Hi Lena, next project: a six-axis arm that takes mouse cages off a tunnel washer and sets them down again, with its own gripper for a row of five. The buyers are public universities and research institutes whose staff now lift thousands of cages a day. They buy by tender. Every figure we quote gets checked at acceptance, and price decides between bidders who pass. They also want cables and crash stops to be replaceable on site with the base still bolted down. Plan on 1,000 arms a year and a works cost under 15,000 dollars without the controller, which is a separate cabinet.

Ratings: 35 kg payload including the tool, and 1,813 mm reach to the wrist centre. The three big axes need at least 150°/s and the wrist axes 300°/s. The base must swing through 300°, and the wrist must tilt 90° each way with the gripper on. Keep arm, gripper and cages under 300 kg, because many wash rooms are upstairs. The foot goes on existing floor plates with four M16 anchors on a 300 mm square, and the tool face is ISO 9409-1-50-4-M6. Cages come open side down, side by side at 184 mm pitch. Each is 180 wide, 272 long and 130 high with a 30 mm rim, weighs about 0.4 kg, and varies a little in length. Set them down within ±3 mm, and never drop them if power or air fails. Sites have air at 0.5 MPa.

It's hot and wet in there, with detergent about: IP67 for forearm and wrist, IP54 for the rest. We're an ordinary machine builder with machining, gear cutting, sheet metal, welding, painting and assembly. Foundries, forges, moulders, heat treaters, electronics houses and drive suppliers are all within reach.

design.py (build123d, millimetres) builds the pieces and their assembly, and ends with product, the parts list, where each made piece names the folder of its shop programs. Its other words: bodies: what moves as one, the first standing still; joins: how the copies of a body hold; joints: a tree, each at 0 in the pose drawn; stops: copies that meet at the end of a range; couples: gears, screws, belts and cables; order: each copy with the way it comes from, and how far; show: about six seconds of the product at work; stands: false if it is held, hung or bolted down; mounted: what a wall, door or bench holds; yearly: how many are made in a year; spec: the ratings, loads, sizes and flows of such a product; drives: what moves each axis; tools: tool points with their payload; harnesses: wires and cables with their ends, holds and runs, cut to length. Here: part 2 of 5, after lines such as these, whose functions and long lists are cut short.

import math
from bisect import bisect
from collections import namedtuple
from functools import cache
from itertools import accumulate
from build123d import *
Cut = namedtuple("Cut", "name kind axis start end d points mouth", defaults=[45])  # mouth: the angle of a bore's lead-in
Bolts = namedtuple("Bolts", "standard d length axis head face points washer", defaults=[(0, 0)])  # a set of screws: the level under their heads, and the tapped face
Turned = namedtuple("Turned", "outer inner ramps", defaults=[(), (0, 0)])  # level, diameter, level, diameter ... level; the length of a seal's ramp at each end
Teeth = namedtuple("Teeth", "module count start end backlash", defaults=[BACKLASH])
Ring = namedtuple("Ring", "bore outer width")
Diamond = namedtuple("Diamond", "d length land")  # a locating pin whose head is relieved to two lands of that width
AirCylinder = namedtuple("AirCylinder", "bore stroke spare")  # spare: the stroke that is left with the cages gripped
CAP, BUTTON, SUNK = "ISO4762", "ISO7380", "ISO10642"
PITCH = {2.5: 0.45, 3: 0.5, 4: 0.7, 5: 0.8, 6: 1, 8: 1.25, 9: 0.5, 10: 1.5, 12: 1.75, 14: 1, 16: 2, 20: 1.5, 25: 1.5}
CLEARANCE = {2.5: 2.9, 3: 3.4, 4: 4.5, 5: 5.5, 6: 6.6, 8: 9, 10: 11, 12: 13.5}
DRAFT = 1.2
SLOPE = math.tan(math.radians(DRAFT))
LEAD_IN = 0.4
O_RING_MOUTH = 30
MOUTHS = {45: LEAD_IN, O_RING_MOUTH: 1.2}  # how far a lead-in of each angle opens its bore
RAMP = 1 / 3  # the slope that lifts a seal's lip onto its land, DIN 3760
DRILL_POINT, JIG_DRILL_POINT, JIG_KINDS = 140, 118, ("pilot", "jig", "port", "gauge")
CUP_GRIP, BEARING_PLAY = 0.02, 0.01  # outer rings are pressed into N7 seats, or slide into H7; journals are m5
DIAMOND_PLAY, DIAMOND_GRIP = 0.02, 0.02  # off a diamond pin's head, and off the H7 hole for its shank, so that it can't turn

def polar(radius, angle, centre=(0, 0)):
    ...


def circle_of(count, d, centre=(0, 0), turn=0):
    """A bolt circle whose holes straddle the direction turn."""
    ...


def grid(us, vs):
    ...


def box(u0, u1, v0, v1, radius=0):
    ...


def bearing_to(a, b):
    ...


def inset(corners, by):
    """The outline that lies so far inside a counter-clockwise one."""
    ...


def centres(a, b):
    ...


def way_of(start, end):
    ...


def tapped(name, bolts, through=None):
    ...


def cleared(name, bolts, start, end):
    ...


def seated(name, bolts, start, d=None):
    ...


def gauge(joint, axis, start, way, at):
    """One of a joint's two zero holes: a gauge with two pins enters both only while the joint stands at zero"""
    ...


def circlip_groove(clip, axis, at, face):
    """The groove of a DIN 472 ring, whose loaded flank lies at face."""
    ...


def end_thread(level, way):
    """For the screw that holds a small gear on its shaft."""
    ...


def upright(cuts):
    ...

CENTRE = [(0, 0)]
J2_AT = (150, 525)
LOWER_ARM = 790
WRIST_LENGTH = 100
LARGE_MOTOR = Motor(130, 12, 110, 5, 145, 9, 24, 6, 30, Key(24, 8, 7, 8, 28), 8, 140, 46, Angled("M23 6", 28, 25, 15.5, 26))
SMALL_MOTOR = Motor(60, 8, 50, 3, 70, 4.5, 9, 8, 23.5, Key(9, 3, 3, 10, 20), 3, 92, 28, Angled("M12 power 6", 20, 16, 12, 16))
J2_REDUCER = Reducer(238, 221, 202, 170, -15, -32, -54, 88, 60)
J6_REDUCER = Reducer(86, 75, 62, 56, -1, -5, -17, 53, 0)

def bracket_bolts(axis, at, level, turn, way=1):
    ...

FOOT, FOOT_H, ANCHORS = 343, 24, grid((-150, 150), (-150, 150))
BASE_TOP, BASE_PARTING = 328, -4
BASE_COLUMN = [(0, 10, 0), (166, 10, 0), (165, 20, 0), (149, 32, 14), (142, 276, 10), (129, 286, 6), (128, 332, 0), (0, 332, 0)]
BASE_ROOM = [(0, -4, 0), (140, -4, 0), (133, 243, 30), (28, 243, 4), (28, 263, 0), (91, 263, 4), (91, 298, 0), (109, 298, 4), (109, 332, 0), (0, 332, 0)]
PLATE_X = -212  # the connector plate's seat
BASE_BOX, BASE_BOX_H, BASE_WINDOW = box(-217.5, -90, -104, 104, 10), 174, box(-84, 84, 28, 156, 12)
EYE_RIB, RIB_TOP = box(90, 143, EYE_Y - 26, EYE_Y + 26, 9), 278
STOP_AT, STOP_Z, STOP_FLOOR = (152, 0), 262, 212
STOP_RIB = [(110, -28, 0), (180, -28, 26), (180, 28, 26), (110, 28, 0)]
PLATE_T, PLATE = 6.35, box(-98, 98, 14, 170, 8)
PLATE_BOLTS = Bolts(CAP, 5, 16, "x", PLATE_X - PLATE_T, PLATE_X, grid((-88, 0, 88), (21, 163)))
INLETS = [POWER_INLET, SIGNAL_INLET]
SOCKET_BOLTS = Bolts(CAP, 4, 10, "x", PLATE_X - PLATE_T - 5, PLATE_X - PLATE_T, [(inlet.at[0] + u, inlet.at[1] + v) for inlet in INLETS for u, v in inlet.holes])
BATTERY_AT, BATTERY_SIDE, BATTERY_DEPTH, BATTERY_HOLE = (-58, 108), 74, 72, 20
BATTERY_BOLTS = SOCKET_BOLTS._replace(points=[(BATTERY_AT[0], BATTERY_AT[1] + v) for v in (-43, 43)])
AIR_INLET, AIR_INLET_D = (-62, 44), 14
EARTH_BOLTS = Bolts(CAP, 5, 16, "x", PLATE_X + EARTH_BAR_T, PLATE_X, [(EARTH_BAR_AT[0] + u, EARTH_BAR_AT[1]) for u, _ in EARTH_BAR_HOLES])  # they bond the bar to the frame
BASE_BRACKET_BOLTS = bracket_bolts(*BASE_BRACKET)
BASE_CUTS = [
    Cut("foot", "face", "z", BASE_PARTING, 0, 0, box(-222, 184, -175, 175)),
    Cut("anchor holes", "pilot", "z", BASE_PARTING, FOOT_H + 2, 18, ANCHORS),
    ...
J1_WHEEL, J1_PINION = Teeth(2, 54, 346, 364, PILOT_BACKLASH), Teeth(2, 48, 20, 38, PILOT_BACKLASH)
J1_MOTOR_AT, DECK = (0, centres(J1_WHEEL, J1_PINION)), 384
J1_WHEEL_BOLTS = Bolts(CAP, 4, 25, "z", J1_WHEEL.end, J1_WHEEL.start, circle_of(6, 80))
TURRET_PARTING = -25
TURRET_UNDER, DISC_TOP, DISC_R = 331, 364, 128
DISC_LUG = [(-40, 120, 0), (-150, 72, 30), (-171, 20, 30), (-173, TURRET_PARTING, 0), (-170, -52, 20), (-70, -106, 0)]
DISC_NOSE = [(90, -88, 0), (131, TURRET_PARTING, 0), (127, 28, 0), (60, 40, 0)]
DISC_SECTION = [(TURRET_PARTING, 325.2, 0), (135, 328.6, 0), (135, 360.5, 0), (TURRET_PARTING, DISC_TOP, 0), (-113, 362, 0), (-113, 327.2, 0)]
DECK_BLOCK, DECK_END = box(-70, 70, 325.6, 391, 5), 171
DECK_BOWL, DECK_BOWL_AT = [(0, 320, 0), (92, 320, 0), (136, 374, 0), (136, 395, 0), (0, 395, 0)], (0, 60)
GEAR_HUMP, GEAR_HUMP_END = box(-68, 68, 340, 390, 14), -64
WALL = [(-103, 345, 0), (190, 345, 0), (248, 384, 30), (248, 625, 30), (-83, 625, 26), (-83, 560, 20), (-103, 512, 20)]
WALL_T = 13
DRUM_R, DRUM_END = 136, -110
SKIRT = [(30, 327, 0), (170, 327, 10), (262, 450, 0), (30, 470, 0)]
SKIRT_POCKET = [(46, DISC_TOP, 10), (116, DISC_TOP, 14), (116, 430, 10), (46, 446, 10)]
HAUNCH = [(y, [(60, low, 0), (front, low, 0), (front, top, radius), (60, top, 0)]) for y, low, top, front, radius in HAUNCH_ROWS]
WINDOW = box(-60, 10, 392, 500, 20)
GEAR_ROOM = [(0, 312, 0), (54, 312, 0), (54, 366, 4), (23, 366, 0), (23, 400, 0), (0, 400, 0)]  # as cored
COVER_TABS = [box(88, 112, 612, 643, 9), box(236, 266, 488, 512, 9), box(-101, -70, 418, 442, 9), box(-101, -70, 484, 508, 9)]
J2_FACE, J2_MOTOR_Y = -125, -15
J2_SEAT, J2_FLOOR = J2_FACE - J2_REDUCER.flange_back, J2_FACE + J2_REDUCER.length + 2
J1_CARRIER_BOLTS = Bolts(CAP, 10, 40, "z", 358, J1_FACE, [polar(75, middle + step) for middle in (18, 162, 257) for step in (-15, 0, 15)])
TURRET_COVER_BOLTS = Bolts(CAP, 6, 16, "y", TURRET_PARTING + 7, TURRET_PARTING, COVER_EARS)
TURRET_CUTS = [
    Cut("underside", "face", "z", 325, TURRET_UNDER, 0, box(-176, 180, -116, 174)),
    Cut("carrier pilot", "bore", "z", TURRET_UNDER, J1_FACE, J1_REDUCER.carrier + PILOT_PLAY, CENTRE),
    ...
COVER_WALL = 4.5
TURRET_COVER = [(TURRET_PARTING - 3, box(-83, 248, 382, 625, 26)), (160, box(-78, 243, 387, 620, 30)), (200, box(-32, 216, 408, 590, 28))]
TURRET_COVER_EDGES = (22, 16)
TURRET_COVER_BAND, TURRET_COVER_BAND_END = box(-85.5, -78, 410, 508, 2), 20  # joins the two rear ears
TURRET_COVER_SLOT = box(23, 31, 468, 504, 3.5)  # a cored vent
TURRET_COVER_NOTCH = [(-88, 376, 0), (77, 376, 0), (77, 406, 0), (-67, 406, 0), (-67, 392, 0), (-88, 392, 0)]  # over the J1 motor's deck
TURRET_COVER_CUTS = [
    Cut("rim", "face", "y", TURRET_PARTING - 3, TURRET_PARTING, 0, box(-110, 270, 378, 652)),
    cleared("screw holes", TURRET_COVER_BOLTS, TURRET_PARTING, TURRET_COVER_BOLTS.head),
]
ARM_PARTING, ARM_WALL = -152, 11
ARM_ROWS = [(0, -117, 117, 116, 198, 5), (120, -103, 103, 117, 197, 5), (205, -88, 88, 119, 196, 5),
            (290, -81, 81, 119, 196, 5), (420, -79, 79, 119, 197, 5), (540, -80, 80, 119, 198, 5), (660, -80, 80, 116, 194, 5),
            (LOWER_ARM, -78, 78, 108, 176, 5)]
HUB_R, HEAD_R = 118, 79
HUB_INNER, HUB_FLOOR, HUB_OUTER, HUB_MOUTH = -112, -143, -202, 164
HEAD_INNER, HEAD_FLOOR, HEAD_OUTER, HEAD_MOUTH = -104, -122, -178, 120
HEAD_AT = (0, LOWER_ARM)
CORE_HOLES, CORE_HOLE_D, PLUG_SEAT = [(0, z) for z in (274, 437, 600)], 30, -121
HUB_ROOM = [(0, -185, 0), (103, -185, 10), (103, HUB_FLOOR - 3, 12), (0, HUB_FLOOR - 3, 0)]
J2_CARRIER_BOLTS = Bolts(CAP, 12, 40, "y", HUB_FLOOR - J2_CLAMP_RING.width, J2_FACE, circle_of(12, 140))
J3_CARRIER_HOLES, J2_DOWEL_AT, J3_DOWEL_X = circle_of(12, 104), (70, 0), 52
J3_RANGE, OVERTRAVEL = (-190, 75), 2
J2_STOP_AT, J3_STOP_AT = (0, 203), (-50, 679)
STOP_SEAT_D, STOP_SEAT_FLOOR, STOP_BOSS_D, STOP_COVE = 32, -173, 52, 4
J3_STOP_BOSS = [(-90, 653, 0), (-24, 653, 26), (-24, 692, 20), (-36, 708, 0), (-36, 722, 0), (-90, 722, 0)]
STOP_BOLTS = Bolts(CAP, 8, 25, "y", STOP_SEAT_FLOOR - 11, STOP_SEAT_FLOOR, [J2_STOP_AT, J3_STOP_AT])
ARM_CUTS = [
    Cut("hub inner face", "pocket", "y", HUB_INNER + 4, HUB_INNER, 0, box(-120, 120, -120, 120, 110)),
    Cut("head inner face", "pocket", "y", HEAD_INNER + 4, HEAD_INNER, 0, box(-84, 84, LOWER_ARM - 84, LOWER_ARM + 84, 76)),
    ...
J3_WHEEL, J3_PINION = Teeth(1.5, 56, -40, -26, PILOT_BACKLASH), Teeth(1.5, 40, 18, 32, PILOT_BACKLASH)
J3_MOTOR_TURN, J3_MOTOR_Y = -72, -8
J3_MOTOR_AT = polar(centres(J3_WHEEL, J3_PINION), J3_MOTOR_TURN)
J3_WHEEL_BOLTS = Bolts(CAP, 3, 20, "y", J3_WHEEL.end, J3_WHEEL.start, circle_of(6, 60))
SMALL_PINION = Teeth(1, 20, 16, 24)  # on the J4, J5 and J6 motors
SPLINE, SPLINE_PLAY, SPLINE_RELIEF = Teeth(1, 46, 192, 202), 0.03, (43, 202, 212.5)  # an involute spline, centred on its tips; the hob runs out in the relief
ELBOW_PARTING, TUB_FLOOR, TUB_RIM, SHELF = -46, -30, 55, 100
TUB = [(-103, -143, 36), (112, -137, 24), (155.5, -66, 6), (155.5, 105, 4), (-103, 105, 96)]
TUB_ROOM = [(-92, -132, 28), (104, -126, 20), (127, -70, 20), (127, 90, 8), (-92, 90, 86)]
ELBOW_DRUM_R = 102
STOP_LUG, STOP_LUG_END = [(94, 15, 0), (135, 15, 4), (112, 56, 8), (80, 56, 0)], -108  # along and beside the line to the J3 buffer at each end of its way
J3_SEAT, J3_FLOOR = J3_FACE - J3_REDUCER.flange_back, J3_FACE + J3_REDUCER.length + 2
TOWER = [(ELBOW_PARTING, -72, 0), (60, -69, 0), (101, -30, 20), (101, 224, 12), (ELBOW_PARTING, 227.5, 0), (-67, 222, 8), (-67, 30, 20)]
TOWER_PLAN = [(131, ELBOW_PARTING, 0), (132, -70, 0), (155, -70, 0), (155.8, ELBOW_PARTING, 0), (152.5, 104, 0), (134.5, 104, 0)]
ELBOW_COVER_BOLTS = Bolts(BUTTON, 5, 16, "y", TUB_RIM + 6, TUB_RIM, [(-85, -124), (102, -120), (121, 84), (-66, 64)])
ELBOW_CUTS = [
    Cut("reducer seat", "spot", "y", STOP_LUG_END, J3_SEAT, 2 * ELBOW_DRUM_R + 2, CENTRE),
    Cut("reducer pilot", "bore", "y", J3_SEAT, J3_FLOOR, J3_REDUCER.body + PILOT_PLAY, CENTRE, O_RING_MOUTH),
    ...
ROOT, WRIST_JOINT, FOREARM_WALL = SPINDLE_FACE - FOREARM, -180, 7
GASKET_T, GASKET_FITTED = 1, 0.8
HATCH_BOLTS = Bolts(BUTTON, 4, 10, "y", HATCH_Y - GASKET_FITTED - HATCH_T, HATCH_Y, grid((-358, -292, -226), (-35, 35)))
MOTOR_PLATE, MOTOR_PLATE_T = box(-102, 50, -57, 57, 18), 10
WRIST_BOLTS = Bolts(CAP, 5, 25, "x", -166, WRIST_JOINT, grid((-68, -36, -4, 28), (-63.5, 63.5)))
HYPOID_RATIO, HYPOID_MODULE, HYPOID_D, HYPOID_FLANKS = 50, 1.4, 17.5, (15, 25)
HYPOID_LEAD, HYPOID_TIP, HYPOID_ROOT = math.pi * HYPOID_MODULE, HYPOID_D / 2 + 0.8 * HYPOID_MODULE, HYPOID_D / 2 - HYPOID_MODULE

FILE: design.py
HYPOID_THREAD, HYPOID_FACE, HYPOID_PLAY, HYPOID_FILLET = (-43, -17), (78, 98), 0.025, 0.35
J5_PINION_AT = (-77.5, 32.5)
RING_FACE = J5_PINION_AT[0] + HYPOID_D / 2 + HYPOID_MODULE
WRIST_GEAR = Teeth(1, 40, 16, 24)
WRIST_GEAR_BLANK = Turned((8, 16, 16, 42, 24), (8, 9, 24))
J5_MOTOR_AT = polar(centres(SMALL_PINION, WRIST_GEAR), -15, J5_PINION_AT)
WRIST_MOTOR_X, CHAMBER_FLOOR = WRIST_JOINT - MOTOR_PLATE_T, -158
# The peak 220 N m push the pinion along its axis with 6.3 kN. Either way a shoulder of its own takes that to a 32004, and the housing or the circlip holds the cup.
PINION_BEARING, PINION_CUPS, PINION_CLIP = Ring(20, 42, 15), (-150.5, -54.5), Ring(36.3, 44.5, 1.75)
PINION_SHIM, RING_SHIM = Ring(30, 41.8, 0.5), Ring(50.1, 62, 0.5)  # chosen at assembly: the front one places the pinion, the rear one sets its bearings, the ring's sets the backlash
PINION_SEAT, PINION_CLIP_X = PINION_CUPS[1] + PINION_SHIM.width, PINION_CUPS[0] - PINION_SHIM.width - PINION_CLIP.width
J5_HYPOID_PINION = Turned((-173.5, 8.99, CHAMBER_FLOOR, 16, -150, 20.01, PINION_CUPS[0] + PINION_BEARING.width, 26, PINION_CUPS[1] - PINION_BEARING.width, 20.01, -54,
                           2 * HYPOID_TIP, HYPOID_THREAD[1]))
PINION_KEY = SMALL_MOTOR.key._replace(start=-170, end=-160)
BEARING_NIP = 0.04  # by which the cap meets its bearing before it meets the housing
CAP_SHIM = Ring(70, 79.8, 0.2)  # chosen at assembly from 0.14 to 0.36 in steps of 0.02, against the gauged ring, seat and cap, for a nip of 0.03 to 0.05
J5_BEARING, J5_BEARING_Y, J5_SEAL = Ring(50, 80, 13), -58, Ring(60, 75, 7)
CAP_SHIM_Y = J5_BEARING_Y + J5_BEARING.width
J5_SEAL_RING = Turned((-44.8, J5_SEAL.bore, -36.2), (-44.8, 55.95, -36.2), (2, 0))
J5_RING = Turned((RING_FACE, HYPOID_FACE[1], -61.5, 62, J5_BEARING_Y - RING_SHIM.width, 27.98, -56), (RING_FACE, 22, -56))
J5_CAP = Turned((-46.5, 104, -37), (-46.5, 80, CAP_SHIM_Y + CAP_SHIM.width - BEARING_NIP, 68, -44, 75, -37))
J5_CAP_BOLTS = Bolts(CAP, 4, 16, "y", -56.5, -46.5, circle_of(8, 91))
J5_RING_HOLES = circle_of(9, 40)  # every third takes a spring dowel, which carries the torque
J5_RING_DOWELS = J5_RING_HOLES[1::3]
J5_RING_BOLTS = Bolts(SUNK, 5, 20, "y", RING_FACE, -58.3, J5_RING_HOLES[::3] + J5_RING_HOLES[2::3])

# J6: two idlers, a drive shaft, a mitre pair and a cross shaft on the J5 axis, all at the motor's torque; then a bevel pair of 4:3 and the reducer, which carries the flange.
J6_SHAFT_AT, J6_SHAFT_PINION, IDLER = (-86, 0), Teeth(1, 20, -174, -166), Teeth(1, 56, -174, -166)
END_FLOAT = 0.2
IDLER_BLANK = Turned((-185.5, 10.01, -180, 13, -174, 58, -166, 13, CHAMBER_FLOOR, 10.01, -152.5))
IDLERS_AT = [polar(centres(J6_SHAFT_PINION, IDLER), -28, J6_SHAFT_AT)]
IDLERS_AT.append(polar(centres(IDLER, IDLER), 0, IDLERS_AT[0]))
J6_MOTOR_AT = polar(centres(SMALL_PINION, IDLER), 74, IDLERS_AT[1])
IDLER_BEARING, J6_REAR_BEARING, J6_FRONT_BEARING, J6_FRONT_X = Ring(10, 22, 6), Ring(8, 16, 5), Ring(12, 21, 5), -59  # 6900, 688, 6801
BEVEL_MODULE, BEVEL_PINION, BEVEL_WHEEL, BEVEL_FACE = 1.5, 18, 24, 6
MITRE_FRONT, PINION_FRONT, WHEEL_FRONT, BEVEL_L, BEVEL_HUB = 11, 15, 12, 12, 16  # each gear's front, from its apex
BEVEL_SHIM = Ring(9.1, 15, 0.5)  # one behind each bevel gear sets its mesh
J6_SHAFT = Turned((-184.5, 8.008, -180, 10.4, -174, 22, -166, 14.5, J6_FRONT_X, 12.01, -54, 11.8, -23.5, 8.99, -11.5))
CROSS_BEARING, CROSS_CLIP, CROSS_LEVELS = Ring(12, 28, 8), Ring(23.6, 29.4, 1.2), (-53.5, -36.5)  # 6001
CROSS_SHAFT = Turned((-74.5, 8.99, -62.5, 12.01, -45.5, 16, -36.5, 12.01, -27.5, 8.99, -15.5))
CROSS_SPACER = Turned((-45.5, 27.9, CROSS_LEVELS[1]), (-45.5, 23, CROSS_LEVELS[1]))
J6_FACE, J6_RATIO, J6_PILOT = 89, 63, 30
J6_SEAT = J6_FACE + J6_REDUCER.flange_back
J6_INPUT = Turned((12.5, 8.99, 24.5, 14, 44, 20, 69, 14, 77))
J6_CARRIER_BORE = (-51, 14.1, -45.1, 20.2, -19.9, 14.1, -11, 0, -3, J6_PILOT, 0)
J6_SHAFT_KEY, *CROSS_KEYS, J6_INPUT_KEY = [SMALL_MOTOR.key._replace(start=start, end=start + 10) for start in (-22.5, -73.5, -26.5, 13.5)]
J6_CASE_BOLTS = Bolts(CAP, 4, 20, "x", J6_FACE + J6_REDUCER.flange_front, J6_SEAT, circle_of(12, J6_REDUCER.circle))
FLANGE = Turned((J6_FACE - 2.5, J6_PILOT - 0.02, J6_FACE, 63, WRIST_LENGTH), (J6_FACE - 2.5, 0, 94, 31.5, WRIST_LENGTH))  # ISO 9409-1-50-4-M6
FLANGE_BOLTS = Bolts(CAP, 5, 16, "z", 94.5, J6_FACE, circle_of(8, 46))
TOP_CAP = Turned((51, 49.97, 58, 82, 64))
TOP_CAP_BOLTS = Bolts(BUTTON, 4, 12, "y", 64, 58, circle_of(4, 68))
J5_MOTOR_BOLTS = Bolts(CAP, 4, 16, "x", WRIST_MOTOR_X - SMALL_MOTOR.flange, WRIST_MOTOR_X, circle_of(4, SMALL_MOTOR.circle, J5_MOTOR_AT))
J6_MOTOR_BOLTS = J5_MOTOR_BOLTS._replace(points=circle_of(4, SMALL_MOTOR.circle, J6_MOTOR_AT))
MOTOR_PLATE_BOLTS = Bolts(CAP, 4, 20, "x", WRIST_MOTOR_X, WRIST_JOINT, [(-10, 53), (28, 53), (40, -42), (-92, -32), (-32, -51)])
MOTOR_PLATE_DOWELS, MOTOR_PLATE_DIAMOND = [(43, -16), (-82, -46)], Diamond(4, 16, 0.7)  # a round dowel places the plate, and a diamond pin clocks it
WRIST_BRACKET = ("x", (-20, -14), WRIST_MOTOR_X, 270, -1)

# ---------------------------------------------------------------- wrist

WRIST_PARTING, CHEEK_INNER, CHEEK_OUTER, CHEEK_FLOOR = -43, -46.5, -103, -61
WRIST_FLANGE = [(WRIST_PARTING, -71, 0), (66, -68.5, 26), (66, 68.5, 26), (WRIST_PARTING, 71, 0), (-108, 69.5, 26), (-108, -69.5, 26)]
CHEEK = [(-172, -59, 0), (60, -60, 58), (60, 60, 58), (-172, 59, 0)]
CHEEK_WELL, RING_ROOM = box(-138, -84, -47, 47, 10), 100
WRIST_NOSE = [(-172, -57, 0), (-146, -57, 16), (-127, 0, 60), (-146, 57, 16), (-172, 57, 0)]
CHAMBER = [(-100, -20, 13), (28, -20, 13), (28, 33, 13), (-100, 60.5, 22.5)]
CHEEK_COVER, CHEEK_COVER_T = [(-158, -57, 10), (58.5, -58.5, 57), (58.5, 58.5, 57), (-158, 57, 10)], 3.42
# Screws stand 9 thicknesses apart, so that the cover presses its gasket all round
CHEEK_COVER_BOLTS = Bolts(BUTTON, 3, 10, "y", CHEEK_OUTER - GASKET_FITTED - CHEEK_COVER_T, CHEEK_OUTER,
                          [*grid(range(-150, 0, 30), (-52.5, 52.5)), *grid((-146,), (-15, 15)), *[polar(54, a) for a in range(-90, 91, 30)]])
HOLDER_AT, HOLDER_H, HOLDER_TURN, HOLDER_BORE = (-66, -20), 43, 28, 23  # carries the conduit under the wrist
# Grease enters at the far end of the spur gears, passes the shafts' bearings and the well, and leaves beyond the hypoid ring and the mitres.
# The vent lies on the J6 drive shaft's axis, and lets the key in to the mitre's screw.
WRIST_PORTS = [Cut("grease inlet", "port", "y", 66, 30, 6, [(-171, IDLERS_AT[1][1])]), Cut("grease vent", "port", "x", 59.2, 46, 6, [J6_SHAFT_AT])]
BODY_PORTS = [Cut("grease inlet", "port", "z", -42, -18, 6, [(0, -14)]), Cut("grease vent", "port", "z", 42, 20, 6, [(0, 10)])]  # on both sides of the bevel pair
WRIST_HOUSING_CUTS = [
    Cut("cover seat", "pocket", "y", CHEEK_OUTER - 4, CHEEK_OUTER, 0, box(-160, 70, -72, 72, 10)),
    Cut("ring gear room", "bore", "y", CHEEK_OUTER, CHEEK_FLOOR, RING_ROOM, CENTRE),
    seated("cap screw seats", J5_CAP_BOLTS, CHEEK_FLOOR, 7.5),
    tapped("cover screws", CHEEK_COVER_BOLTS),
    Cut("holder thread", "tap", "y", CHEEK_OUTER, CHEEK_OUTER + 13, 6, [HOLDER_AT]),
    Cut("inner face", "pocket", "y", WRIST_PARTING + 1, CHEEK_INNER, 0, box(-108, 70, -72, 72, 10)),
    Cut("bearing seat", "seat", "y", CHEEK_INNER, J5_BEARING_Y, J5_BEARING.outer, CENTRE),
    Cut("hub passage", "bore", "y", J5_BEARING_Y, CHEEK_FLOOR - 1, 70, CENTRE),
    cleared("cap screws", J5_CAP_BOLTS, CHEEK_INNER, J5_CAP_BOLTS.head),
    Cut("joint face", "face", "x", WRIST_JOINT - 7, WRIST_JOINT, 0, box(-110, 68, -73, 73)),
    Cut("gear chamber", "pocket", "x", WRIST_JOINT, CHAMBER_FLOOR, 0, CHAMBER),
    *[Cut("idler room", "bore", "x", WRIST_JOINT, CHAMBER_FLOOR, 61, [at]) for at in IDLERS_AT],
    Cut("pinion bearing seat", "seat", "x", CHAMBER_FLOOR, PINION_SEAT, PINION_BEARING.outer + BEARING_PLAY, [J5_PINION_AT]),
    circlip_groove(PINION_CLIP, "x", J5_PINION_AT, PINION_CLIP_X),
    Cut("pinion passage", "drill", "x", PINION_SEAT, -24, 25, [J5_PINION_AT]),
    Cut("drive shaft way", "spot", "x", CHAMBER_FLOOR, J6_FRONT_X - 1, 21.5, [J6_SHAFT_AT]),
    Cut("drive shaft bearing seat", "ream", "x", J6_FRONT_X - 1, J6_FRONT_X + J6_FRONT_BEARING.width + END_FLOAT, J6_FRONT_BEARING.outer, [J6_SHAFT_AT]),
    Cut("drive shaft passage", "drill", "x", J6_FRONT_X, -46, 17, [J6_SHAFT_AT]),
    Cut("grease passage", "drill", "x", CHAMBER_FLOOR, -37, 12, [(-72, -25)]),
    Cut("idler bearing seats", "seat", "x", CHAMBER_FLOOR, CHAMBER_FLOOR + IDLER_BEARING.width + END_FLOAT, IDLER_BEARING.outer + BEARING_PLAY, IDLERS_AT),
    Cut("inner ring reliefs", "spot", "x", -152, -151, 17, IDLERS_AT),
    Cut("dowel hole", "ream", "x", WRIST_JOINT, WRIST_JOINT + 8.5, 4, MOTOR_PLATE_DOWELS[:1]),
    Cut("diamond pin hole", "ream", "x", WRIST_JOINT, WRIST_JOINT + 8.5, MOTOR_PLATE_DIAMOND.d - DIAMOND_GRIP, MOTOR_PLATE_DOWELS[1:]),
    tapped("motor plate screws", MOTOR_PLATE_BOLTS),
    cleared("wrist screws", WRIST_BOLTS, WRIST_JOINT, WRIST_BOLTS.head + 4),
    *[Cut("screw seats", "pocket", "z", s * 72, s * 58.5, 0, box(WRIST_BOLTS.head, -150, -84, 44, 7)) for s in (1, -1)],
    *WRIST_PORTS,
    gauge("J5", "z", 59.5, -1, (0, -53)),
]
MOTOR_PLATE_CUTS = [
    Cut("motor pilots", "seat", "x", WRIST_JOINT, WRIST_MOTOR_X - 0.5, SMALL_MOTOR.pilot, [J5_MOTOR_AT, J6_MOTOR_AT]),
    Cut("idler bearing seats", "seat", "x", WRIST_JOINT, WRIST_JOINT - IDLER_BEARING.width, IDLER_BEARING.outer + BEARING_PLAY, IDLERS_AT),
    Cut("inner ring reliefs", "spot", "x", -186, -187, 17, IDLERS_AT),
    Cut("drive shaft bearing seat", "seat", "x", WRIST_JOINT, WRIST_JOINT - J6_REAR_BEARING.width, J6_REAR_BEARING.outer + BEARING_PLAY, [J6_SHAFT_AT]),
    Cut("inner ring relief", "spot", "x", -185, -186, 13, [J6_SHAFT_AT]),
    Cut("dowel holes", "ream", "x", WRIST_JOINT, WRIST_MOTOR_X - 1, 4, MOTOR_PLATE_DOWELS),
    Cut("motor and bracket screws", "tap", "x", WRIST_JOINT, WRIST_MOTOR_X - 2, 4, J5_MOTOR_BOLTS.points + J6_MOTOR_BOLTS.points + bracket_bolts(*WRIST_BRACKET).points),
    cleared("screw holes", MOTOR_PLATE_BOLTS, WRIST_JOINT, WRIST_MOTOR_X),
]
WRIST_DRUM = [(0, -63, 0), (28, -63, 0), (28, -49, 0), (33, -48, 0), (33, -35.6, 0), (42, -35, 3), (42, 63, 0), (0, 63, 0)]
WRIST_BARREL = [(0, 0, 0), (34.5, 0, 0), (35.5, 54, 3), (43, 60, 3), (43, J6_SEAT + 5, 0), (0, J6_SEAT + 5, 0)]
WRIST_DRUM_ROOM = [(0, -24, 0), (22, -23, 4), (22, 63, 0), (0, 63, 0)]
# The core widens only under the flange, so that the barrel is cast thick enough to feed it; the reducer's pilot is bored out of that stock
WRIST_BARREL_ROOM = [(0, 10, 0), (19, 10, 0), (19, 54, 3), (28, 66, 3), (28, J6_SEAT + 5, 0), (0, J6_SEAT + 5, 0)]
TRUNNION = (J5_RING_BOLTS.face, 50, -45, 56, -36.2)
WRIST_BODY_CUTS = [
    Cut("bearing seat", "seat", "y", TRUNNION[0], CROSS_LEVELS[1] + CROSS_BEARING.width + 0.05, CROSS_BEARING.outer + BEARING_PLAY, CENTRE),
    circlip_groove(CROSS_CLIP, "y", (0, 0), CROSS_LEVELS[0] - CROSS_CLIP.width),
    Cut("shaft passage", "drill", "y", -29, -21, 24, CENTRE),
    Cut("ring gear dowels", "ream", "y", TRUNNION[0], -47, 5, J5_RING_DOWELS),
    tapped("ring gear screws", J5_RING_BOLTS),
    Cut("top", "face", "y", 63, TOP_CAP_BOLTS.face, 0, box(-44, 44, -44, 44)),
    Cut("cap pilot", "seat", "y", TOP_CAP_BOLTS.face, 16, 50, CENTRE),
    tapped("top cap screws", TOP_CAP_BOLTS),
    Cut("front", "face", "x", J6_SEAT + 5, J6_SEAT, 0, box(-45, 45, -45, 45)),
    Cut("reducer pilot", "seat", "x", J6_SEAT, J6_FACE - J6_REDUCER.length - 1, J6_REDUCER.body, CENTRE, O_RING_MOUTH),
    Cut("bevel wheel room", "bore", "x", J6_FACE - J6_REDUCER.length - 1, 6, 44, CENTRE),
    tapped("reducer screws", J6_CASE_BOLTS),
    *BODY_PORTS,
    gauge("J5", "z", 42, -1, (0, -27)),
    gauge("J6", "z", -43, 1, (J6_SEAT - 5, 0)),
]

# ---------------------------------------------------------------- gripper, from the flange's face

SWIVEL_ROTOR = Turned((-5, 31.47, 0, 63, 18, 70, 30, 63, 48, 31.4, 60))
SWIVEL_STATOR = Turned((8, 90, 40), (8, 63.1, 17.9, 70.2, 30.1, 63.1, 40))
STAY, STAY_T, STAY_Y = [(-28, -12, 6), (139, -26, 6), (139, 26, 6), (-28, 12, 6)], 3.04, 64
STAY_BOLTS = Bolts(BUTTON, 4, 10, "y", STAY_Y + STAY_T, STAY_Y, grid((-20, 20), (0,)))
SWIVEL_INLET = (WRIST_LENGTH + 24, 0)
SWIVEL_BOLTS = STAY_BOLTS._replace(points=grid((SWIVEL_INLET[0],), (-18, 18)))
HEAD_PLATE_X, HEAD_T, BAR_T, BAR_H = 48, 19.05, 12.7, 50.8
FRAME_HALF, FRAME_END, BEAM_Z = 200, 1233, -79
BEAM_H, BEAM_FLANGE, BEAM_T, BEAM_R = 60, 28, 1.52, 2
WEB = FRAME_HALF - BEAM_T
HEAD_TOP = 36
HEAD_PLATE = [(-WEB, -104, 0), (WEB, -104, 0), (WEB, -54, 0), (168, -54, 8), (160, -22, 20), (70, HEAD_TOP, 4), (-70, HEAD_TOP, 4), (-160, -22, 20), (-168, -54, 8), (-WEB, -54, 0)]
TOOL_BOLTS = Bolts(CAP, 6, 65, "x", 58, 0, circle_of(4, 50))
TOOL_DOWEL = [(0, 25)]
CROSS_BARS = (196, FRAME_END - BAR_T)
BEAM_SCREW_Z = (BEAM_Z - 16, BEAM_Z + 16)
BEAM_ROOT = (HEAD_PLATE_X + HEAD_T, 192)  # a bar inside each beam takes its moment to the head plate
BEAM_ROOT_BOLTS = Bolts(CAP, 6, 30, "x", HEAD_PLATE_X, BEAM_ROOT[0], grid((WEB - BAR_T / 2,), BEAM_SCREW_Z))
BEAM_BOLTS = Bolts(BUTTON, 6, 12, "y", FRAME_HALF, WEB, grid([94, 184, *(x + BAR_T / 2 for x in CROSS_BARS)], BEAM_SCREW_Z))
BEAM_TIES, TIE_Z, TIE_SLOT = (262, 332, 565, 673, 781), BEAM_Z + 12, (5, 2)
TIE_SLOTS = grid(BEAM_TIES, (TIE_Z - 4, TIE_Z + 4))
CAGES, CAGE_FIRST, CAGE_PITCH = 5, 305, 184
CAGE_W, CAGE_L, CAGE_H, CAGE_RIM, CAGE_Z = 180, 272, 130, 30, -122  # the rims hang 13 under the beams, which so clear the conveyor
CAGE_MIDDLE = CAGE_FIRST + CAGE_PITCH * (CAGES - 1) / 2
# Two cylinders push each bar. The far pair is the stronger and runs to its end, which places the cages. The near pair presses each cage with 62 N,
# and has stroke to spare for the beams' bow and for short cages; with no cages it runs on, past its reed switch
NEAR_CYLINDER, FAR_CYLINDER, PUSH_POINTS = AirCylinder(20, 15, 5.5), AirCylinder(25, 10, 0), (-250, 250)
CYLINDER_SIDE, CYLINDER_L, CYLINDER_BACK, PISTON_T, ROD_END = 40, 34, 9, 5, 154.3
CYLINDERS_AT, CYLINDER_HOLES = [(CAGE_MIDDLE + x, BEAM_Z) for x in PUSH_POINTS], circle_of(4, 36)
CYLINDER_BOLTS = Bolts(BUTTON, 5, 10, "y", FRAME_HALF, WEB, [(x + u, z + v) for x, z in CYLINDERS_AT for u, v in CYLINDER_HOLES])
JAW_L, JAW_T, JAW_H, JAW_DROP, JAW_WEB = 916, 12.7, 38.1, 11, 7
PAD, PAD_T = box(-JAW_L / 2, JAW_L / 2, -30, -14, 2), 8  # foam of 30 kPa, squeezed 30%, grips long and short cages alike
GUIDES = (-2 * CAGE_PITCH, 2 * CAGE_PITCH)
GUIDE_PIN, GUIDE_BUSH = Turned((0, 24, 3, 14, 22, 7.85, 57)), Ring(8, 10, 20)  # their play lets the bar settle on a part row of cages
GUIDE_BOLTS = Bolts(BUTTON, 6, 12, "y", FRAME_HALF, WEB, [(CAGE_MIDDLE + x, BEAM_Z) for x in GUIDES])
ROD_BOLTS = Bolts(CAP, 5, 16, "y", ROD_END - JAW_WEB, ROD_END, CYLINDERS_AT)
VALVE, VALVE_T = box(-50, 50, BEAM_Z - 16, BEAM_Z + 16, 2), 44
VALVE_BOLTS = Bolts(CAP, 4, 50, "x", CROSS_BARS[0] - VALVE_T, CROSS_BARS[0], [(-16, BEAM_Z), (16, BEAM_Z)])
HOOD_HALF, HOOD_SIDE, HOOD_FRONT = 76, -50, -76
HOOD_START, HOOD_END = HEAD_PLATE_X + HEAD_T + 1, CROSS_BARS[0] + BAR_T
HOOD_TOP_BOLTS = Bolts(BUTTON, 4, 8, "z", HEAD_TOP + BEAM_T, HEAD_TOP, grid((HEAD_PLATE_X + HEAD_T / 2,), (-50, 50)))
HOOD_FRONT_BOLTS = Bolts(BUTTON, 4, 8, "x", HOOD_END + BEAM_T, HOOD_END, grid((-60, 60), (-66,)))
HEAD_PLATE_CUTS = [
    Cut("pilot", "seat", "x", HEAD_PLATE_X + HEAD_T, HEAD_PLATE_X - 0.5, 31.5, CENTRE),
    seated("screw seats", TOOL_BOLTS, HEAD_PLATE_X + HEAD_T),
    cleared("screw holes", TOOL_BOLTS, TOOL_BOLTS.head, HEAD_PLATE_X),
    Cut("dowel hole", "ream", "x", HEAD_PLATE_X + HEAD_T, HEAD_PLATE_X - 0.5, 6, TOOL_DOWEL),
    Cut("beam root screws", "drill", "x", BEAM_ROOT[0], HEAD_PLATE_X - 1, CLEARANCE[6], [(s * y, z) for s in (1, -1) for y, z in BEAM_ROOT_BOLTS.points]),
    Cut("hood screws", "jig", "z", HEAD_TOP, HEAD_TOP - 9, 4, HOOD_TOP_BOLTS.points),
]
BEAM_ROOT_CUTS = [tapped("head screws", BEAM_ROOT_BOLTS)._replace(kind="jig"), Cut("beam screws", "jig", "y", WEB, WEB - BAR_T - 3, 6, BEAM_BOLTS.points[:4])]
CROSS_BAR_CUTS = [Cut("beam screws", "jig", "y", s * WEB, s * (WEB - 14), 6, grid((BAR_T / 2,), BEAM_SCREW_Z)) for s in (1, -1)]
VALVE_BAR_CUTS = [
    *CROSS_BAR_CUTS,
    Cut("hose ways", "pilot", "x", 0, BAR_T + 1, 20, grid((-176, 176), (BEAM_Z,))),
    Cut("valve screws", "jig", "x", 0, BAR_T + 2, 4, VALVE_BOLTS.points),
    Cut("hood screws", "jig", "x", 0, BAR_T + 2, 4, HOOD_FRONT_BOLTS.points),
]
JAW_CUTS = [
    Cut("bush seats", "ream", "z", JAW_T, -0.5, GUIDE_BUSH.outer, grid(GUIDES, (0,))),
    Cut("rod screw seats", "spot", "z", JAW_T, JAW_WEB, 9.5, grid(PUSH_POINTS, (0,))),
    Cut("rod screw holes", "drill", "z", JAW_WEB, -1, 5.5, grid(PUSH_POINTS, (0,))),
]

# ---------------------------------------------------------------- holes of the round pieces

J5_CAP_CUTS = upright([tapped("screws", J5_CAP_BOLTS, -37)])
TOP_CAP_CUTS = upright([cleared("screw holes", TOP_CAP_BOLTS, 64, 58), tapped("stay screws", STAY_BOLTS)])
CROSS_SHAFT_CUTS = [end_thread(CROSS_SHAFT.outer[0], 1), end_thread(CROSS_SHAFT.outer[-1], -1)]
J6_SHAFT_CUTS = [end_thread(J6_SHAFT.outer[-1], -1)]
FLANGE_CUTS = [
    Cut("tool screws", "tap", "z", WRIST_LENGTH, J6_FACE - 2, 6, TOOL_BOLTS.points),
    Cut("dowel hole", "ream", "z", WRIST_LENGTH, WRIST_LENGTH - 7, 6, TOOL_DOWEL),
    seated("carrier screw seats", FLANGE_BOLTS, WRIST_LENGTH),
    cleared("carrier screws", FLANGE_BOLTS, FLANGE_BOLTS.head, J6_FACE),
    gauge("J6", "y", -31.5, 1, (0, 94.5)),
]
J1_WHEEL_CUTS = [cleared("screw holes", J1_WHEEL_BOLTS, J1_WHEEL.end, J1_WHEEL.start)]
J3_WHEEL_CUTS = upright([cleared("screw holes", J3_WHEEL_BOLTS, J3_WHEEL.end, J3_WHEEL.start)])
GUIDE_PIN_CUTS = [Cut("screw", "tap", "z", 0, 13, 6, CENTRE)]
STOP_PIN_CUTS = upright([tapped("screw", STOP_BOLTS._replace(points=CENTRE))])

# ---------------------------------------------------------------- holes of the flat pieces

PLATE_HOLES = [(CLEARANCE[5], PLATE_BOLTS.points), (BATTERY_HOLE, [BATTERY_AT])]
PLATE_WINDOWS = [box(y - w / 2, y + w / 2, z - h / 2, z + h / 2, 2) for (y, z), (w, h) in [(inlet.at, inlet.cutout) for inlet in INLETS]]

PLATE_CUTS = [
    Cut("screws", "jig", "z", 0, PLATE_T + 2, 4, SOCKET_BOLTS.points + BATTERY_BOLTS.points + BASE_BRACKET_BOLTS.points),
    Cut("earth screws", "jig", "z", 0, PLATE_T + 2, 5, EARTH_BOLTS.points),
    Cut("air inlet", "jig", "z", 0, PLATE_T + 4, AIR_INLET_D, [AIR_INLET]),
]
HATCH_HOLES = [(CLEARANCE[4], HATCH_BOLTS.points)]
CHEEK_COVER_HOLES = [(CLEARANCE[3], CHEEK_COVER_BOLTS.points), (CLEARANCE[6], [HOLDER_AT])]
STAY_HOLES = [(CLEARANCE[4], STAY_BOLTS.points + SWIVEL_BOLTS.points), (25.5, [SWIVEL_INLET])]

# ---------------------------------------------------------------- sizes and threads of bought units

CELL_D, CELL_L, CELLS = 34.2, 61.5, grid((-17.8, 17.8), (-17.8, 17.8))  # IEC LR20
CONDUIT_D, CONDUIT_BEND, SWIVEL_TOP, OUTLET_PORT = 21.5, 36, 76, 6.5
PORT_STEP, PORT_LEVEL, PORT_L = 10, 20, 12
BRANCH_STEM, BRANCH_IN, BRANCH_L, BRANCH_PORTS = 8, 8, 22, grid((-5, 5), (0,))
INLET_THREAD, OUTLET_THREAD = Cut("air branch", "tap", "z", -16, -7, BRANCH_STEM, CENTRE), Cut("air branch", "tap", "z", -10, -1, BRANCH_STEM, [(0, -OUTLET_PORT)])
LID_THREAD = Cut("lid screw", "tap", "z", BATTERY_DEPTH, BATTERY_DEPTH - 10, 4, CENTRE)
LID_BOLT = Bolts(BUTTON, 4, 12, "x", PLATE_X - PLATE_T - BATTERY_DEPTH - 4, PLATE_X, [BATTERY_AT])
J1_CARRIER_THREADS = Cut("turret screws", "tap", "z", 0, -19, 10, J1_CARRIER_BOLTS.points)
J2_CARRIER_THREADS = Cut("arm screws", "tap", "z", 0, -21, 12, J2_CARRIER_BOLTS.points)
J3_CARRIER_THREADS = Cut("arm screws", "tap", "z", 0, -18, 8, J3_CARRIER_HOLES)
J6_CARRIER_THREADS = Cut("flange screws", "tap", "z", 0, -13, 5, FLANGE_BOLTS.points)
J2_CARRIER_DOWEL, J3_CARRIER_DOWEL = Cut("dowel hole", "ream", "z", 0, -12, 10, [J2_DOWEL_AT]), Cut("dowel hole", "ream", "z", 0, -10, 8, [(J3_DOWEL_X, 0)])
J1_INPUT_THREADS = Cut("gear screws", "tap", "z", 12, 3, 4, J1_WHEEL_BOLTS.points)
J3_INPUT_THREADS = Cut("gear screws", "tap", "z", -67, -59, 3, J3_WHEEL_BOLTS.points)
PINION_END, J6_INPUT_END = end_thread(J5_HYPOID_PINION.outer[0], 1), end_thread(J6_INPUT.outer[0], 1)
STATOR_THREADS = Cut("stay screws", "tap", "x", STAY_Y, STAY_Y - 10, 4, [(z, x - WRIST_LENGTH) for x, z in SWIVEL_BOLTS.points])
CYLINDER_THREADS = Cut("screws", "tap", "z", 0, 10, 5, CYLINDER_HOLES)
ROD_THREAD = Cut("bar screw", "tap", "z", WEB - ROD_END, WEB - ROD_END - 11, 5, CENTRE)


# ---------------------------------------------------------------- features


def spot(axis, u, v, level):
    return Vector({"x": (level, u, v), "y": (u, level, v), "z": (u, v, level)}[axis])


def across(axis, level):
    return {"x": Plane.YZ.offset(level), "y": Plane.XZ.offset(-level), "z": Plane.XY.offset(level)}[axis]


def along(axis, at=(0, 0), level=0, turn=0, way=1):
    """Places a piece with its z along an axis."""
    return Plane(spot(axis, *at, level), spot(axis, *polar(1, turn), 0), spot(axis, 0, 0, way)).location


def outline(corners, plane=Plane.XY):
    """A sketch through corners (u, v, radius)."""
    with BuildSketch(plane) as sketch:
        Polygon(*[corner[:2] for corner in corners], align=None)
        for u, v, radius in corners:
            if radius:
                fillet(sketch.vertices().sort_by_distance((u, v, 0))[0], radius)
    return sketch.sketch


def prism(axis, corners, start, end, draft=0, edge=0):
    """An outline drawn from start to end; it narrows by the draft, and its far edge may be rounded."""
    way = spot(axis, 0, 0, way_of(start, end))
    face = outline(corners, across(axis, start)).face()
    with BuildPart() as solid:
        extrude(face if face.normal_at().dot(way) > 0 else -face, abs(end - start), taper=draft)
        if edge:
            fillet(solid.faces().sort_by(Axis((0, 0, 0), way))[-1].edges(), edge)
    return solid.part


def revolved(corners, axis="z", at=(0, 0)):
    """A round solid from corners (radius, level, corner radius)."""
    with BuildPart() as solid:
        revolve(outline(corners, Plane.XZ), Axis.Z)
    return along(axis, at) * solid.part


def boss(axis, at, d, start, end, draft=0, edge=0):
    top = d / 2 - abs(end - start) * math.tan(math.radians(draft))
    return revolved([(0, start, 0), (d / 2, start, 0), (top, end, edge), (0, end, 0)], axis, at)


def hexagon(flats, start, end):
    return prism("z", [(*polar(flats / math.sqrt(3), 60 * k), 0) for k in range(6)], start, end)


def faceted(axis, sections, edges=(), wall=0):
    """A solid lofted straight through sections (level, corners), rounded at each later one. With wall: the room inside it."""
    shares = [(0, 1), *[(0.55, 1)] * (len(sections) - 2), (1, 0.55)]  # of the wall, along the axis and across it
    levels = [level - wall * share for (level, _), (share, _) in zip(sections, shares)]
    with BuildPart() as solid:
        loft([outline(inset(corners, wall * share), across(axis, level)) for level, (_, corners), (_, share) in zip(levels, sections, shares)], ruled=True)
        for level, radius in zip(levels[1:], edges):
            fillet(solid.edges().filter_by_position(Axis((0, 0, 0), spot(axis, 0, 0, 1)), level - 0.01, level + 0.01), radius - wall)
    return solid.part


def contour(steps, outside=1, ramps=(0, 0)):
    """Points (radius, level) of a stepped diameter, with a lead-in at each edge that stands out; a ramp takes the place of the lead-in on a seal's land."""
    levels, radii, points = steps[::2], [d / 2 for d in steps[1::2]], []
    lands = {(0, 1): ramps[0], (radii.index(max(radii)), -1): ramps[1]}
    for k, r in enumerate(radii):
        for level, way, beside in ((levels[k], 1, k - 1), (levels[k + 1], -1, k + 1)):
            step, ramp = outside * (r - radii[beside]) if 0 <= beside < len(radii) else r, lands.get((k, way))
            edge = RAMP * ramp if ramp else min(LEAD_IN, step) if r and step > 0.15 else 0
            points += [(r - outside * edge, level), (r, level + way * (ramp or edge))][::way] if edge else [(r, level)]
    return [p for p, q in zip(points, [(-1, 0)] + points) if math.dist(p, q) > 1e-6]


def turned(shape):
    inner = contour(shape.inner, -1) if shape.inner else [(0, shape.outer[0]), (0, shape.outer[-1])]
    return revolved([(*point, 0) for point in contour(shape.outer, 1, shape.ramps) + inner[::-1]])


def drilled_depth(cut):
    """Diameter and depth of the drilled hole under a thread or a reamed hole."""
    depth = abs(cut.end - cut.start)
    if cut.kind in ("ream", "gauge"):
        return round(cut.d - (0.2 if cut.d < 13 else 0.5), 1), depth + (cut.kind == "ream")
    if cut.kind in ("drill", "pilot"):
        return cut.d, depth
    return round(cut.d - PITCH[cut.d] + 0.01, 1), depth + (0 if cut.kind == "port" else 2 * PITCH[cut.d])


def thread_depth(cut):
    depth = abs(cut.end - cut.start)
    return min(depth - 2, 14) if cut.kind == "port" else depth


def hole(cut):
    """One hole of a round feature, from its mouth at z = 0 along +z."""
    r, depth = cut.d / 2, thread_depth(cut)
    if cut.kind in ("bore", "seat"):
        side = [(r + MOUTHS[cut.mouth], 0), (r, MOUTHS[cut.mouth] / math.tan(math.radians(cut.mouth))), (r, depth), (0, depth)]
    elif cut.kind in ("spot", "groove"):
        side = [(r, 0), (r, depth), (0, depth)]
    else:
        core, deep = drilled_depth(cut)
        side = [(r, 0), (r, depth), (core / 2, depth)][: 1 if core == cut.d else 3]
        side += [(core / 2, deep), (0, deep + core / 2 / math.tan(math.radians((JIG_DRILL_POINT if cut.kind in JIG_KINDS else DRILL_POINT) / 2)))]
    return revolved([(0, 0, 0)] + [(*point, 0) for point in dict.fromkeys(side)])


def machine(cuts):
    """Takes the features out of the part that is being built."""
    flats = [prism(cut.axis, cut.points, cut.start, cut.end) for cut in cuts if cut.kind in ("face", "pocket")]
    rounds = [(cut, hole(cut)) for cut in cuts if cut.kind not in ("face", "pocket")]
    holes = [along(cut.axis, at, cut.start, way=way_of(cut.start, cut.end)) * one for cut, one in rounds for at in cut.points]
    for group in filter(None, [*flats, holes]):
        add(group, mode=Mode.SUBTRACT)


def blend(radius):
    """Rounds the inside corners of the casting that is being built."""
    body, normals = solid(), {}
    for side in body.faces():
        for border in side.edges():
            normals.setdefault(border, []).append(side.normal_at(border @ 0.5))
    creases = {border: ways[0] - ways[-1] for border, ways in normals.items() if ways[0].dot(ways[-1]) < 0.9}
    fillet([border for border, way in creases.items() if body.is_inside(border @ 0.5 + way.normalized() * 0.2)], radius)


def section(x, y0, y1, z0, z1, fullness, parting):
    """A link's outline at x: an ellipse at fullness 2, nearly square at 6. Both halves lean in from the parting."""
    middle, half, edges = (y0 + y1) / 2, (y1 - y0) / 2, []
    for high in (z1 - parting, z0 - parting):
        lean = 1.5 * SLOPE * abs(high)
        turns = [k * math.pi / 400 for k in range(401)]
        rise = [abs(math.sin(t)) ** (2 / fullness) if 0 < k < 400 else 0 for k, t in enumerate(turns)]
        fine = [Vector(x, middle + (half - lean * r) * math.copysign(abs(math.cos(t)) ** (2 / fullness), math.cos(t)), parting + high * r) for t, r in zip(turns, rise)]
        run = [0, *accumulate((b - a).length for a, b in zip(fine, fine[1:]))]
        marks = [(bisect(run, run[-1] * k / 12) - 1, run[-1] * k / 12) for k in range(1, 12)]
        points = [fine[0], *(fine[i] + (fine[i + 1] - fine[i]) * ((s - run[i]) / (run[i + 1] - run[i])) for i, s in marks), fine[-1]]
        tangents = [Vector(0, -lean, way * high).normalized() * (run[-1] / 12) for way in (1, -1)]
        edges.append(Edge.make_spline(points, tangents, parameters=list(range(13)), scale=False))
    return Wire(edges)


def row_at(rows, x):
    """The row at x, on curves that pass through the given rows without overshooting them."""
    rates = [[(v - u) / (b[0] - a[0]) for u, v in zip(a, b)] for a, b in zip(rows, rows[1:])]
    slopes = [rates[0], *([2 * p * q / (p + q) if p * q > 0 else 0 for p, q in zip(a, b)] for a, b in zip(rates, rates[1:])), rates[-1]]
    k = min(max(bisect([row[0] for row in rows], x) - 1, 0), len(rows) - 2)
    h = rows[k + 1][0] - rows[k][0]
    t = (x - rows[k][0]) / h
    return [(1 + 2 * t) * (1 - t) ** 2 * a + t * (1 - t) ** 2 * h * p + t * t * (3 - 2 * t) * b + t * t * (t - 1) * h * q for a, b, p, q in zip(rows[k], rows[k + 1], slopes[k], slopes[k + 1])]


def flowing(rows, start, end, wall=0, parting=0, plane=Plane.XY, count=16):
    """A smooth link lofted through its rows from start to end. With wall: the room inside it."""
    wires = []
    for k in range(count):
        x, y0, y1, z0, z1, fullness = row_at(rows, start + (end - start) * k / (count - 1))
        wires.append(plane * section(x, y0 + wall, y1 - wall, z0 + wall, z1 - wall, fullness, parting))
    return Solid.make_loft(wires)


def flank(module, count, backlash):
    """Radius and half angle of an involute tooth at its root, the foot of its flank, mid-flank and tip."""
    pitch = module * count / 2
    base, root, tip = pitch * math.cos(math.radians(20)), pitch - 1.25 * module, pitch + module

    def involute(r):
        angle = math.acos(min(base / r, 1))
        return math.tan(angle) - angle

    foot = max(base, root + 0.25 * module)
    return [(r, math.degrees((math.pi * module / 2 - backlash) / (2 * pitch) + involute(pitch) - involute(r))) for r in (root, foot, (foot + tip) / 2, tip)]


def cut_teeth(teeth):
    """Takes the tooth gaps out of the blank that is being built; one gap lies on +x."""
    side = [polar(r, 180 / teeth.count - half) for r, half in flank(teeth.module, teeth.count, teeth.backlash)]
    other = [(u, -v) for u, v in side]
    with BuildSketch() as gap:
        with BuildLine():
            Polyline(other[1], other[0], side[0], side[1])
            ThreePointArc(*side[1:])
            Polyline(side[3], (side[3][0] + 1, side[3][1]), (other[3][0] + 1, other[3][1]), other[3])
            ThreePointArc(*other[1:])
        make_face()
    with BuildSketch(Plane.XY.offset(teeth.start)) as gaps:
        with PolarLocations(0, teeth.count):
            add(gap.sketch)
    extrude(gaps.sketch, teeth.end - teeth.start, dir=(0, 0, 1), mode=Mode.SUBTRACT)


def spline_bore(teeth):
    """The broached outline of a hub for this spline."""
    side = [(r + 0.01, half) for r, half in flank(teeth.module, teeth.count, -SPLINE_PLAY)]
    tooth = [(r, -half) for r, half in side] + side[::-1]
    return [polar(r, (k + 0.5) * 360 / teeth.count + angle) for k in range(teeth.count) for r, angle in tooth]


def key_floor(key):
    return key.shaft / 2 - round(0.6 * key.height, 1)


def keyway_top(key):
    return key_floor(key) + key.height + 0.2


def key_solid(key, height=None):
    """A round-ended parallel key (DIN 6885 A) on the +x side of its shaft."""
    with BuildPart() as solid:
        with BuildSketch(Plane.YZ.offset(key_floor(key))):
            with Locations((0, (key.start + key.end) / 2)):
                SlotOverall(key.end - key.start, key.width, rotation=90)
        extrude(amount=height or key.height)
    return solid.part


def cut_keyway(key, start, end):
    add(prism("z", box(0, keyway_top(key), -key.width / 2, key.width / 2), start, end), mode=Mode.SUBTRACT)


def folded(axis, path, thickness, radius, start, end):
    """Sheet folded along a path of its inner face, which turns left at each bend."""
    inner = [(*path[0], 0), *[(*point, radius) for point in path[1:-1]], (*path[-1], 0)]
    first = (*polar(thickness, bearing_to(path[0], path[1]) - 90, path[0]), 0)
    last = (*polar(thickness, bearing_to(path[-2], path[-1]) - 90, path[-1]), 0)
    return prism(axis, [first, *inset(inner, -thickness)[1:-1], last, *inner[::-1]], start, end)


# ---------------------------------------------------------------- castings: outer body, room, and the machined piece

ARM_PLANE = Plane((0, 0, 0), (0, 0, 1), (0, -1, 0))


def drafted_ends(axis, start, end, reach=150):
    """What stays of a casting that is parted at z = 0, once both its ends have draft."""
    lean = SLOPE * reach
    return prism(axis, [(start, 0, 0), (start + lean, -reach, 0), (end - lean, -reach, 0), (end, 0, 0), (end - lean, reach, 0), (start + lean, reach, 0)], -reach, reach)


@cache
def base_body():
    with BuildPart() as body:
        add(prism("z", box(-FOOT / 2, FOOT / 2, -FOOT / 2, FOOT / 2, 20), BASE_PARTING, FOOT_H, DRAFT, 3))
        add(revolved(BASE_COLUMN))
        add(prism("z", BASE_BOX, BASE_PARTING, BASE_BOX_H, DRAFT, 3))
        add(prism("z", STOP_RIB, BASE_PARTING, STOP_Z + 3, DRAFT, 3))
        rib = prism("z", EYE_RIB, 10, RIB_TOP, DRAFT, 3)
        with PolarLocations(0, 2):
            add(rib)
    return body.part


@cache
def base_room():
    with BuildPart() as room:
        add(revolved(BASE_ROOM))
        add(prism("x", BASE_WINDOW, -90, PLATE_X - 12))
    return room.part


def make_base():
    with BuildPart() as base:
        add(base_body())
        add(base_room(), mode=Mode.SUBTRACT)
        machine(BASE_CUTS)
    return base.part


@cache
def turret_body():
    y = TURRET_PARTING
    with BuildPart() as deck:
        add(prism("y", DECK_BLOCK, y, DECK_END, DRAFT, 3))
        add(revolved(DECK_BOWL, "z", DECK_BOWL_AT), mode=Mode.INTERSECT)
    with BuildPart() as skirt:
        add(prism("y", SKIRT, y, DRUM_END + 2, DRAFT))
        add(prism("y", SKIRT_POCKET, DRUM_END + 2, y - WALL_T - 4, DRAFT, 4), mode=Mode.SUBTRACT)
    with BuildPart() as body:
        add(boss("z", (0, 0), 2 * DISC_R, 315, 370))
        add(prism("z", DISC_LUG, 315, 370))
        add(prism("z", DISC_NOSE, 315, 370))
        add(prism("x", DISC_SECTION, -200, 200), mode=Mode.INTERSECT)
        add(deck.part)
        add(prism("y", GEAR_HUMP, y, GEAR_HUMP_END, DRAFT, 6))
        add(prism("y", WALL, y, y - WALL_T, DRAFT))
        add(boss("y", J2_AT, 2 * DRUM_R, y, DRUM_END - 3, DRAFT))
        add(skirt.part)
        add(faceted("y", HAUNCH))
        add(prism("y", box(82, 218, 457, 593, 14), y, J2_MOTOR_Y + 3, DRAFT))
        well = [(0, -114, 0), (118, -114, 0), (117, J2_SEAT - 3, 3), (98, J2_SEAT - 3, 0), (97, J2_FLOOR - 3, 3), (0, J2_FLOOR - 3, 0)]
        add(revolved(well, "y", J2_AT), mode=Mode.SUBTRACT)
        add(prism("y", WINDOW, y - WALL_T, y, 3), mode=Mode.SUBTRACT)
    return body.part


@cache
def turret_room():
    with BuildPart() as room:
        add(revolved(GEAR_ROOM))
        add(boss("z", J1_MOTOR_AT, LARGE_MOTOR.pilot - 7, 400, 345, 0, 4))
    return room.part


def make_turret():
    with BuildPart() as turret:
        add(turret_body())
        add(turret_room(), mode=Mode.SUBTRACT)
        machine(TURRET_CUTS)
    return turret.part


@cache
def turret_cover_body():
    with BuildPart() as body:
        add(faceted("y", TURRET_COVER, TURRET_COVER_EDGES))
        for ear in COVER_TABS:
            add(prism("y", ear, TURRET_COVER[0][0], TURRET_COVER_BOLTS.head, 3))
        add(prism("y", TURRET_COVER_BAND, TURRET_COVER[0][0], TURRET_COVER_BAND_END, DRAFT))
    return body.part


@cache
def turret_cover_room():
    with BuildPart() as room:
        add(faceted("y", TURRET_COVER, TURRET_COVER_EDGES, COVER_WALL))
        add(prism("y", TURRET_COVER_NOTCH, TURRET_COVER[0][0], DECK_END + 4))
        add(prism("x", TURRET_COVER_SLOT, -70, -88))
    return room.part


def make_turret_cover():
    with BuildPart() as cover:
        add(turret_cover_body())
        add(turret_cover_room(), mode=Mode.SUBTRACT)
        machine(TURRET_COVER_CUTS)
    return cover.part


@cache
def lower_arm_body():
    with BuildPart() as body:
        add(flowing(ARM_ROWS, 0, LOWER_ARM, 0, -ARM_PARTING, ARM_PLANE))
        for at, r, inner, outer, edge in (((0, 0), HUB_R, HUB_INNER, HUB_OUTER, 14), (HEAD_AT, HEAD_R, HEAD_INNER, HEAD_OUTER, 4)):
            add(revolved([(0, inner + 3, 0), (r, inner + 3, 5), (r + 1.5, ARM_PARTING, 0), (r, outer - 3, edge), (0, outer - 3, 0)], "y", at))
        add(boss("y", (0, 0), J2_REDUCER.carrier - 6, HUB_INNER + 3, J2_FACE + 3, 3, 3), mode=Mode.SUBTRACT)
        blend(4)
    return body.part


@cache
def lower_arm_room():
    with BuildPart() as room:
        add(flowing(ARM_ROWS, 104, LOWER_ARM - 85, ARM_WALL, -ARM_PARTING, ARM_PLANE))
        add(boss("y", J2_STOP_AT, STOP_BOSS_D, HUB_INNER, HUB_OUTER), mode=Mode.SUBTRACT)
        add(prism("y", J3_STOP_BOSS, HUB_INNER, HUB_OUTER), mode=Mode.SUBTRACT)
        add(revolved(HUB_ROOM, "y"))
        add(boss("y", (0, 0), HUB_MOUTH - 6, HUB_OUTER - 3, ARM_PARTING))
        add(boss("y", HEAD_AT, HEAD_MOUTH - 6, HEAD_OUTER - 3, HEAD_FLOOR - 3, 0, 4))
        add(prism("z", box(-50, 50, -184, -145.5, 12), 40, 112))
        add(prism("z", box(-36, 36, -165, -124.5, 12), LOWER_ARM - 88, LOWER_ARM - 30))
        add(boss("y", HEAD_AT, 42, HEAD_FLOOR - 5, HEAD_INNER + 3))
        for at in CORE_HOLES:
            add(boss("y", at, CORE_HOLE_D - 5, -136, -112))
    return room.part


def make_lower_arm():
    with BuildPart() as arm:
        add(lower_arm_body())
        add(lower_arm_room(), mode=Mode.SUBTRACT)
        machine(ARM_CUTS)
    return arm.part


def stop_lug(limit, side):
    """The outline of the lug that meets the J3 buffer just past this end of the range."""
    line = bearing_to(HEAD_AT, J3_STOP_AT) + limit + side * OVERTRAVEL
    return [(*polar(side * v, line + 90, polar(u, line)), radius) for u, v, radius in STOP_LUG[::side]]


@cache
def elbow_body():
    y = ELBOW_PARTING
    with BuildPart() as room:
        add(prism("y", TUB_ROOM, TUB_RIM + 3, TUB_FLOOR + 2, DRAFT, 4))
        add(boss("y", (0, 0), 108, TUB_FLOOR, J3_MOTOR_Y + 3, 3), mode=Mode.SUBTRACT)
        add(boss("y", J3_MOTOR_AT, 130, TUB_FLOOR, J3_MOTOR_Y + 3, DRAFT), mode=Mode.SUBTRACT)
        add(prism("y", box(-32, 76, -140, -90, 4), TUB_FLOOR, J3_MOTOR_Y + 3, DRAFT), mode=Mode.SUBTRACT)
        for at in ELBOW_COVER_BOLTS.points:
            add(boss("y", at, 20, TUB_FLOOR, TUB_RIM + 3, DRAFT), mode=Mode.SUBTRACT)
    with BuildPart() as body:
        add(prism("x", TOWER, 120, 160))
        add(prism("z", TOWER_PLAN, -80, 230), mode=Mode.INTERSECT)
        add(prism("y", TUB, y, TUB_RIM + 3, DRAFT))
        add(boss("y", (0, 0), 2 * ELBOW_DRUM_R, y, J3_SEAT - 3, DRAFT))
        for limit, side in zip(J3_RANGE, (-1, 1)):
            add(prism("y", stop_lug(limit, side), y, STOP_LUG_END, DRAFT, 2) - boss("y", (0, 0), 2 * ELBOW_DRUM_R - 2, STOP_LUG_END, J3_SEAT - 3, DRAFT))
        add(room.part, mode=Mode.SUBTRACT)
        well = [(0, J3_SEAT - 4, 0), (83, J3_SEAT - 4, 0), (82, y, 3), (0, y, 0)]
        add(revolved(well, "y"), mode=Mode.SUBTRACT)
    return body.part


def make_elbow_casing():
    with BuildPart() as casing:
        add(elbow_body())
        machine(ELBOW_CUTS)
    return casing.part
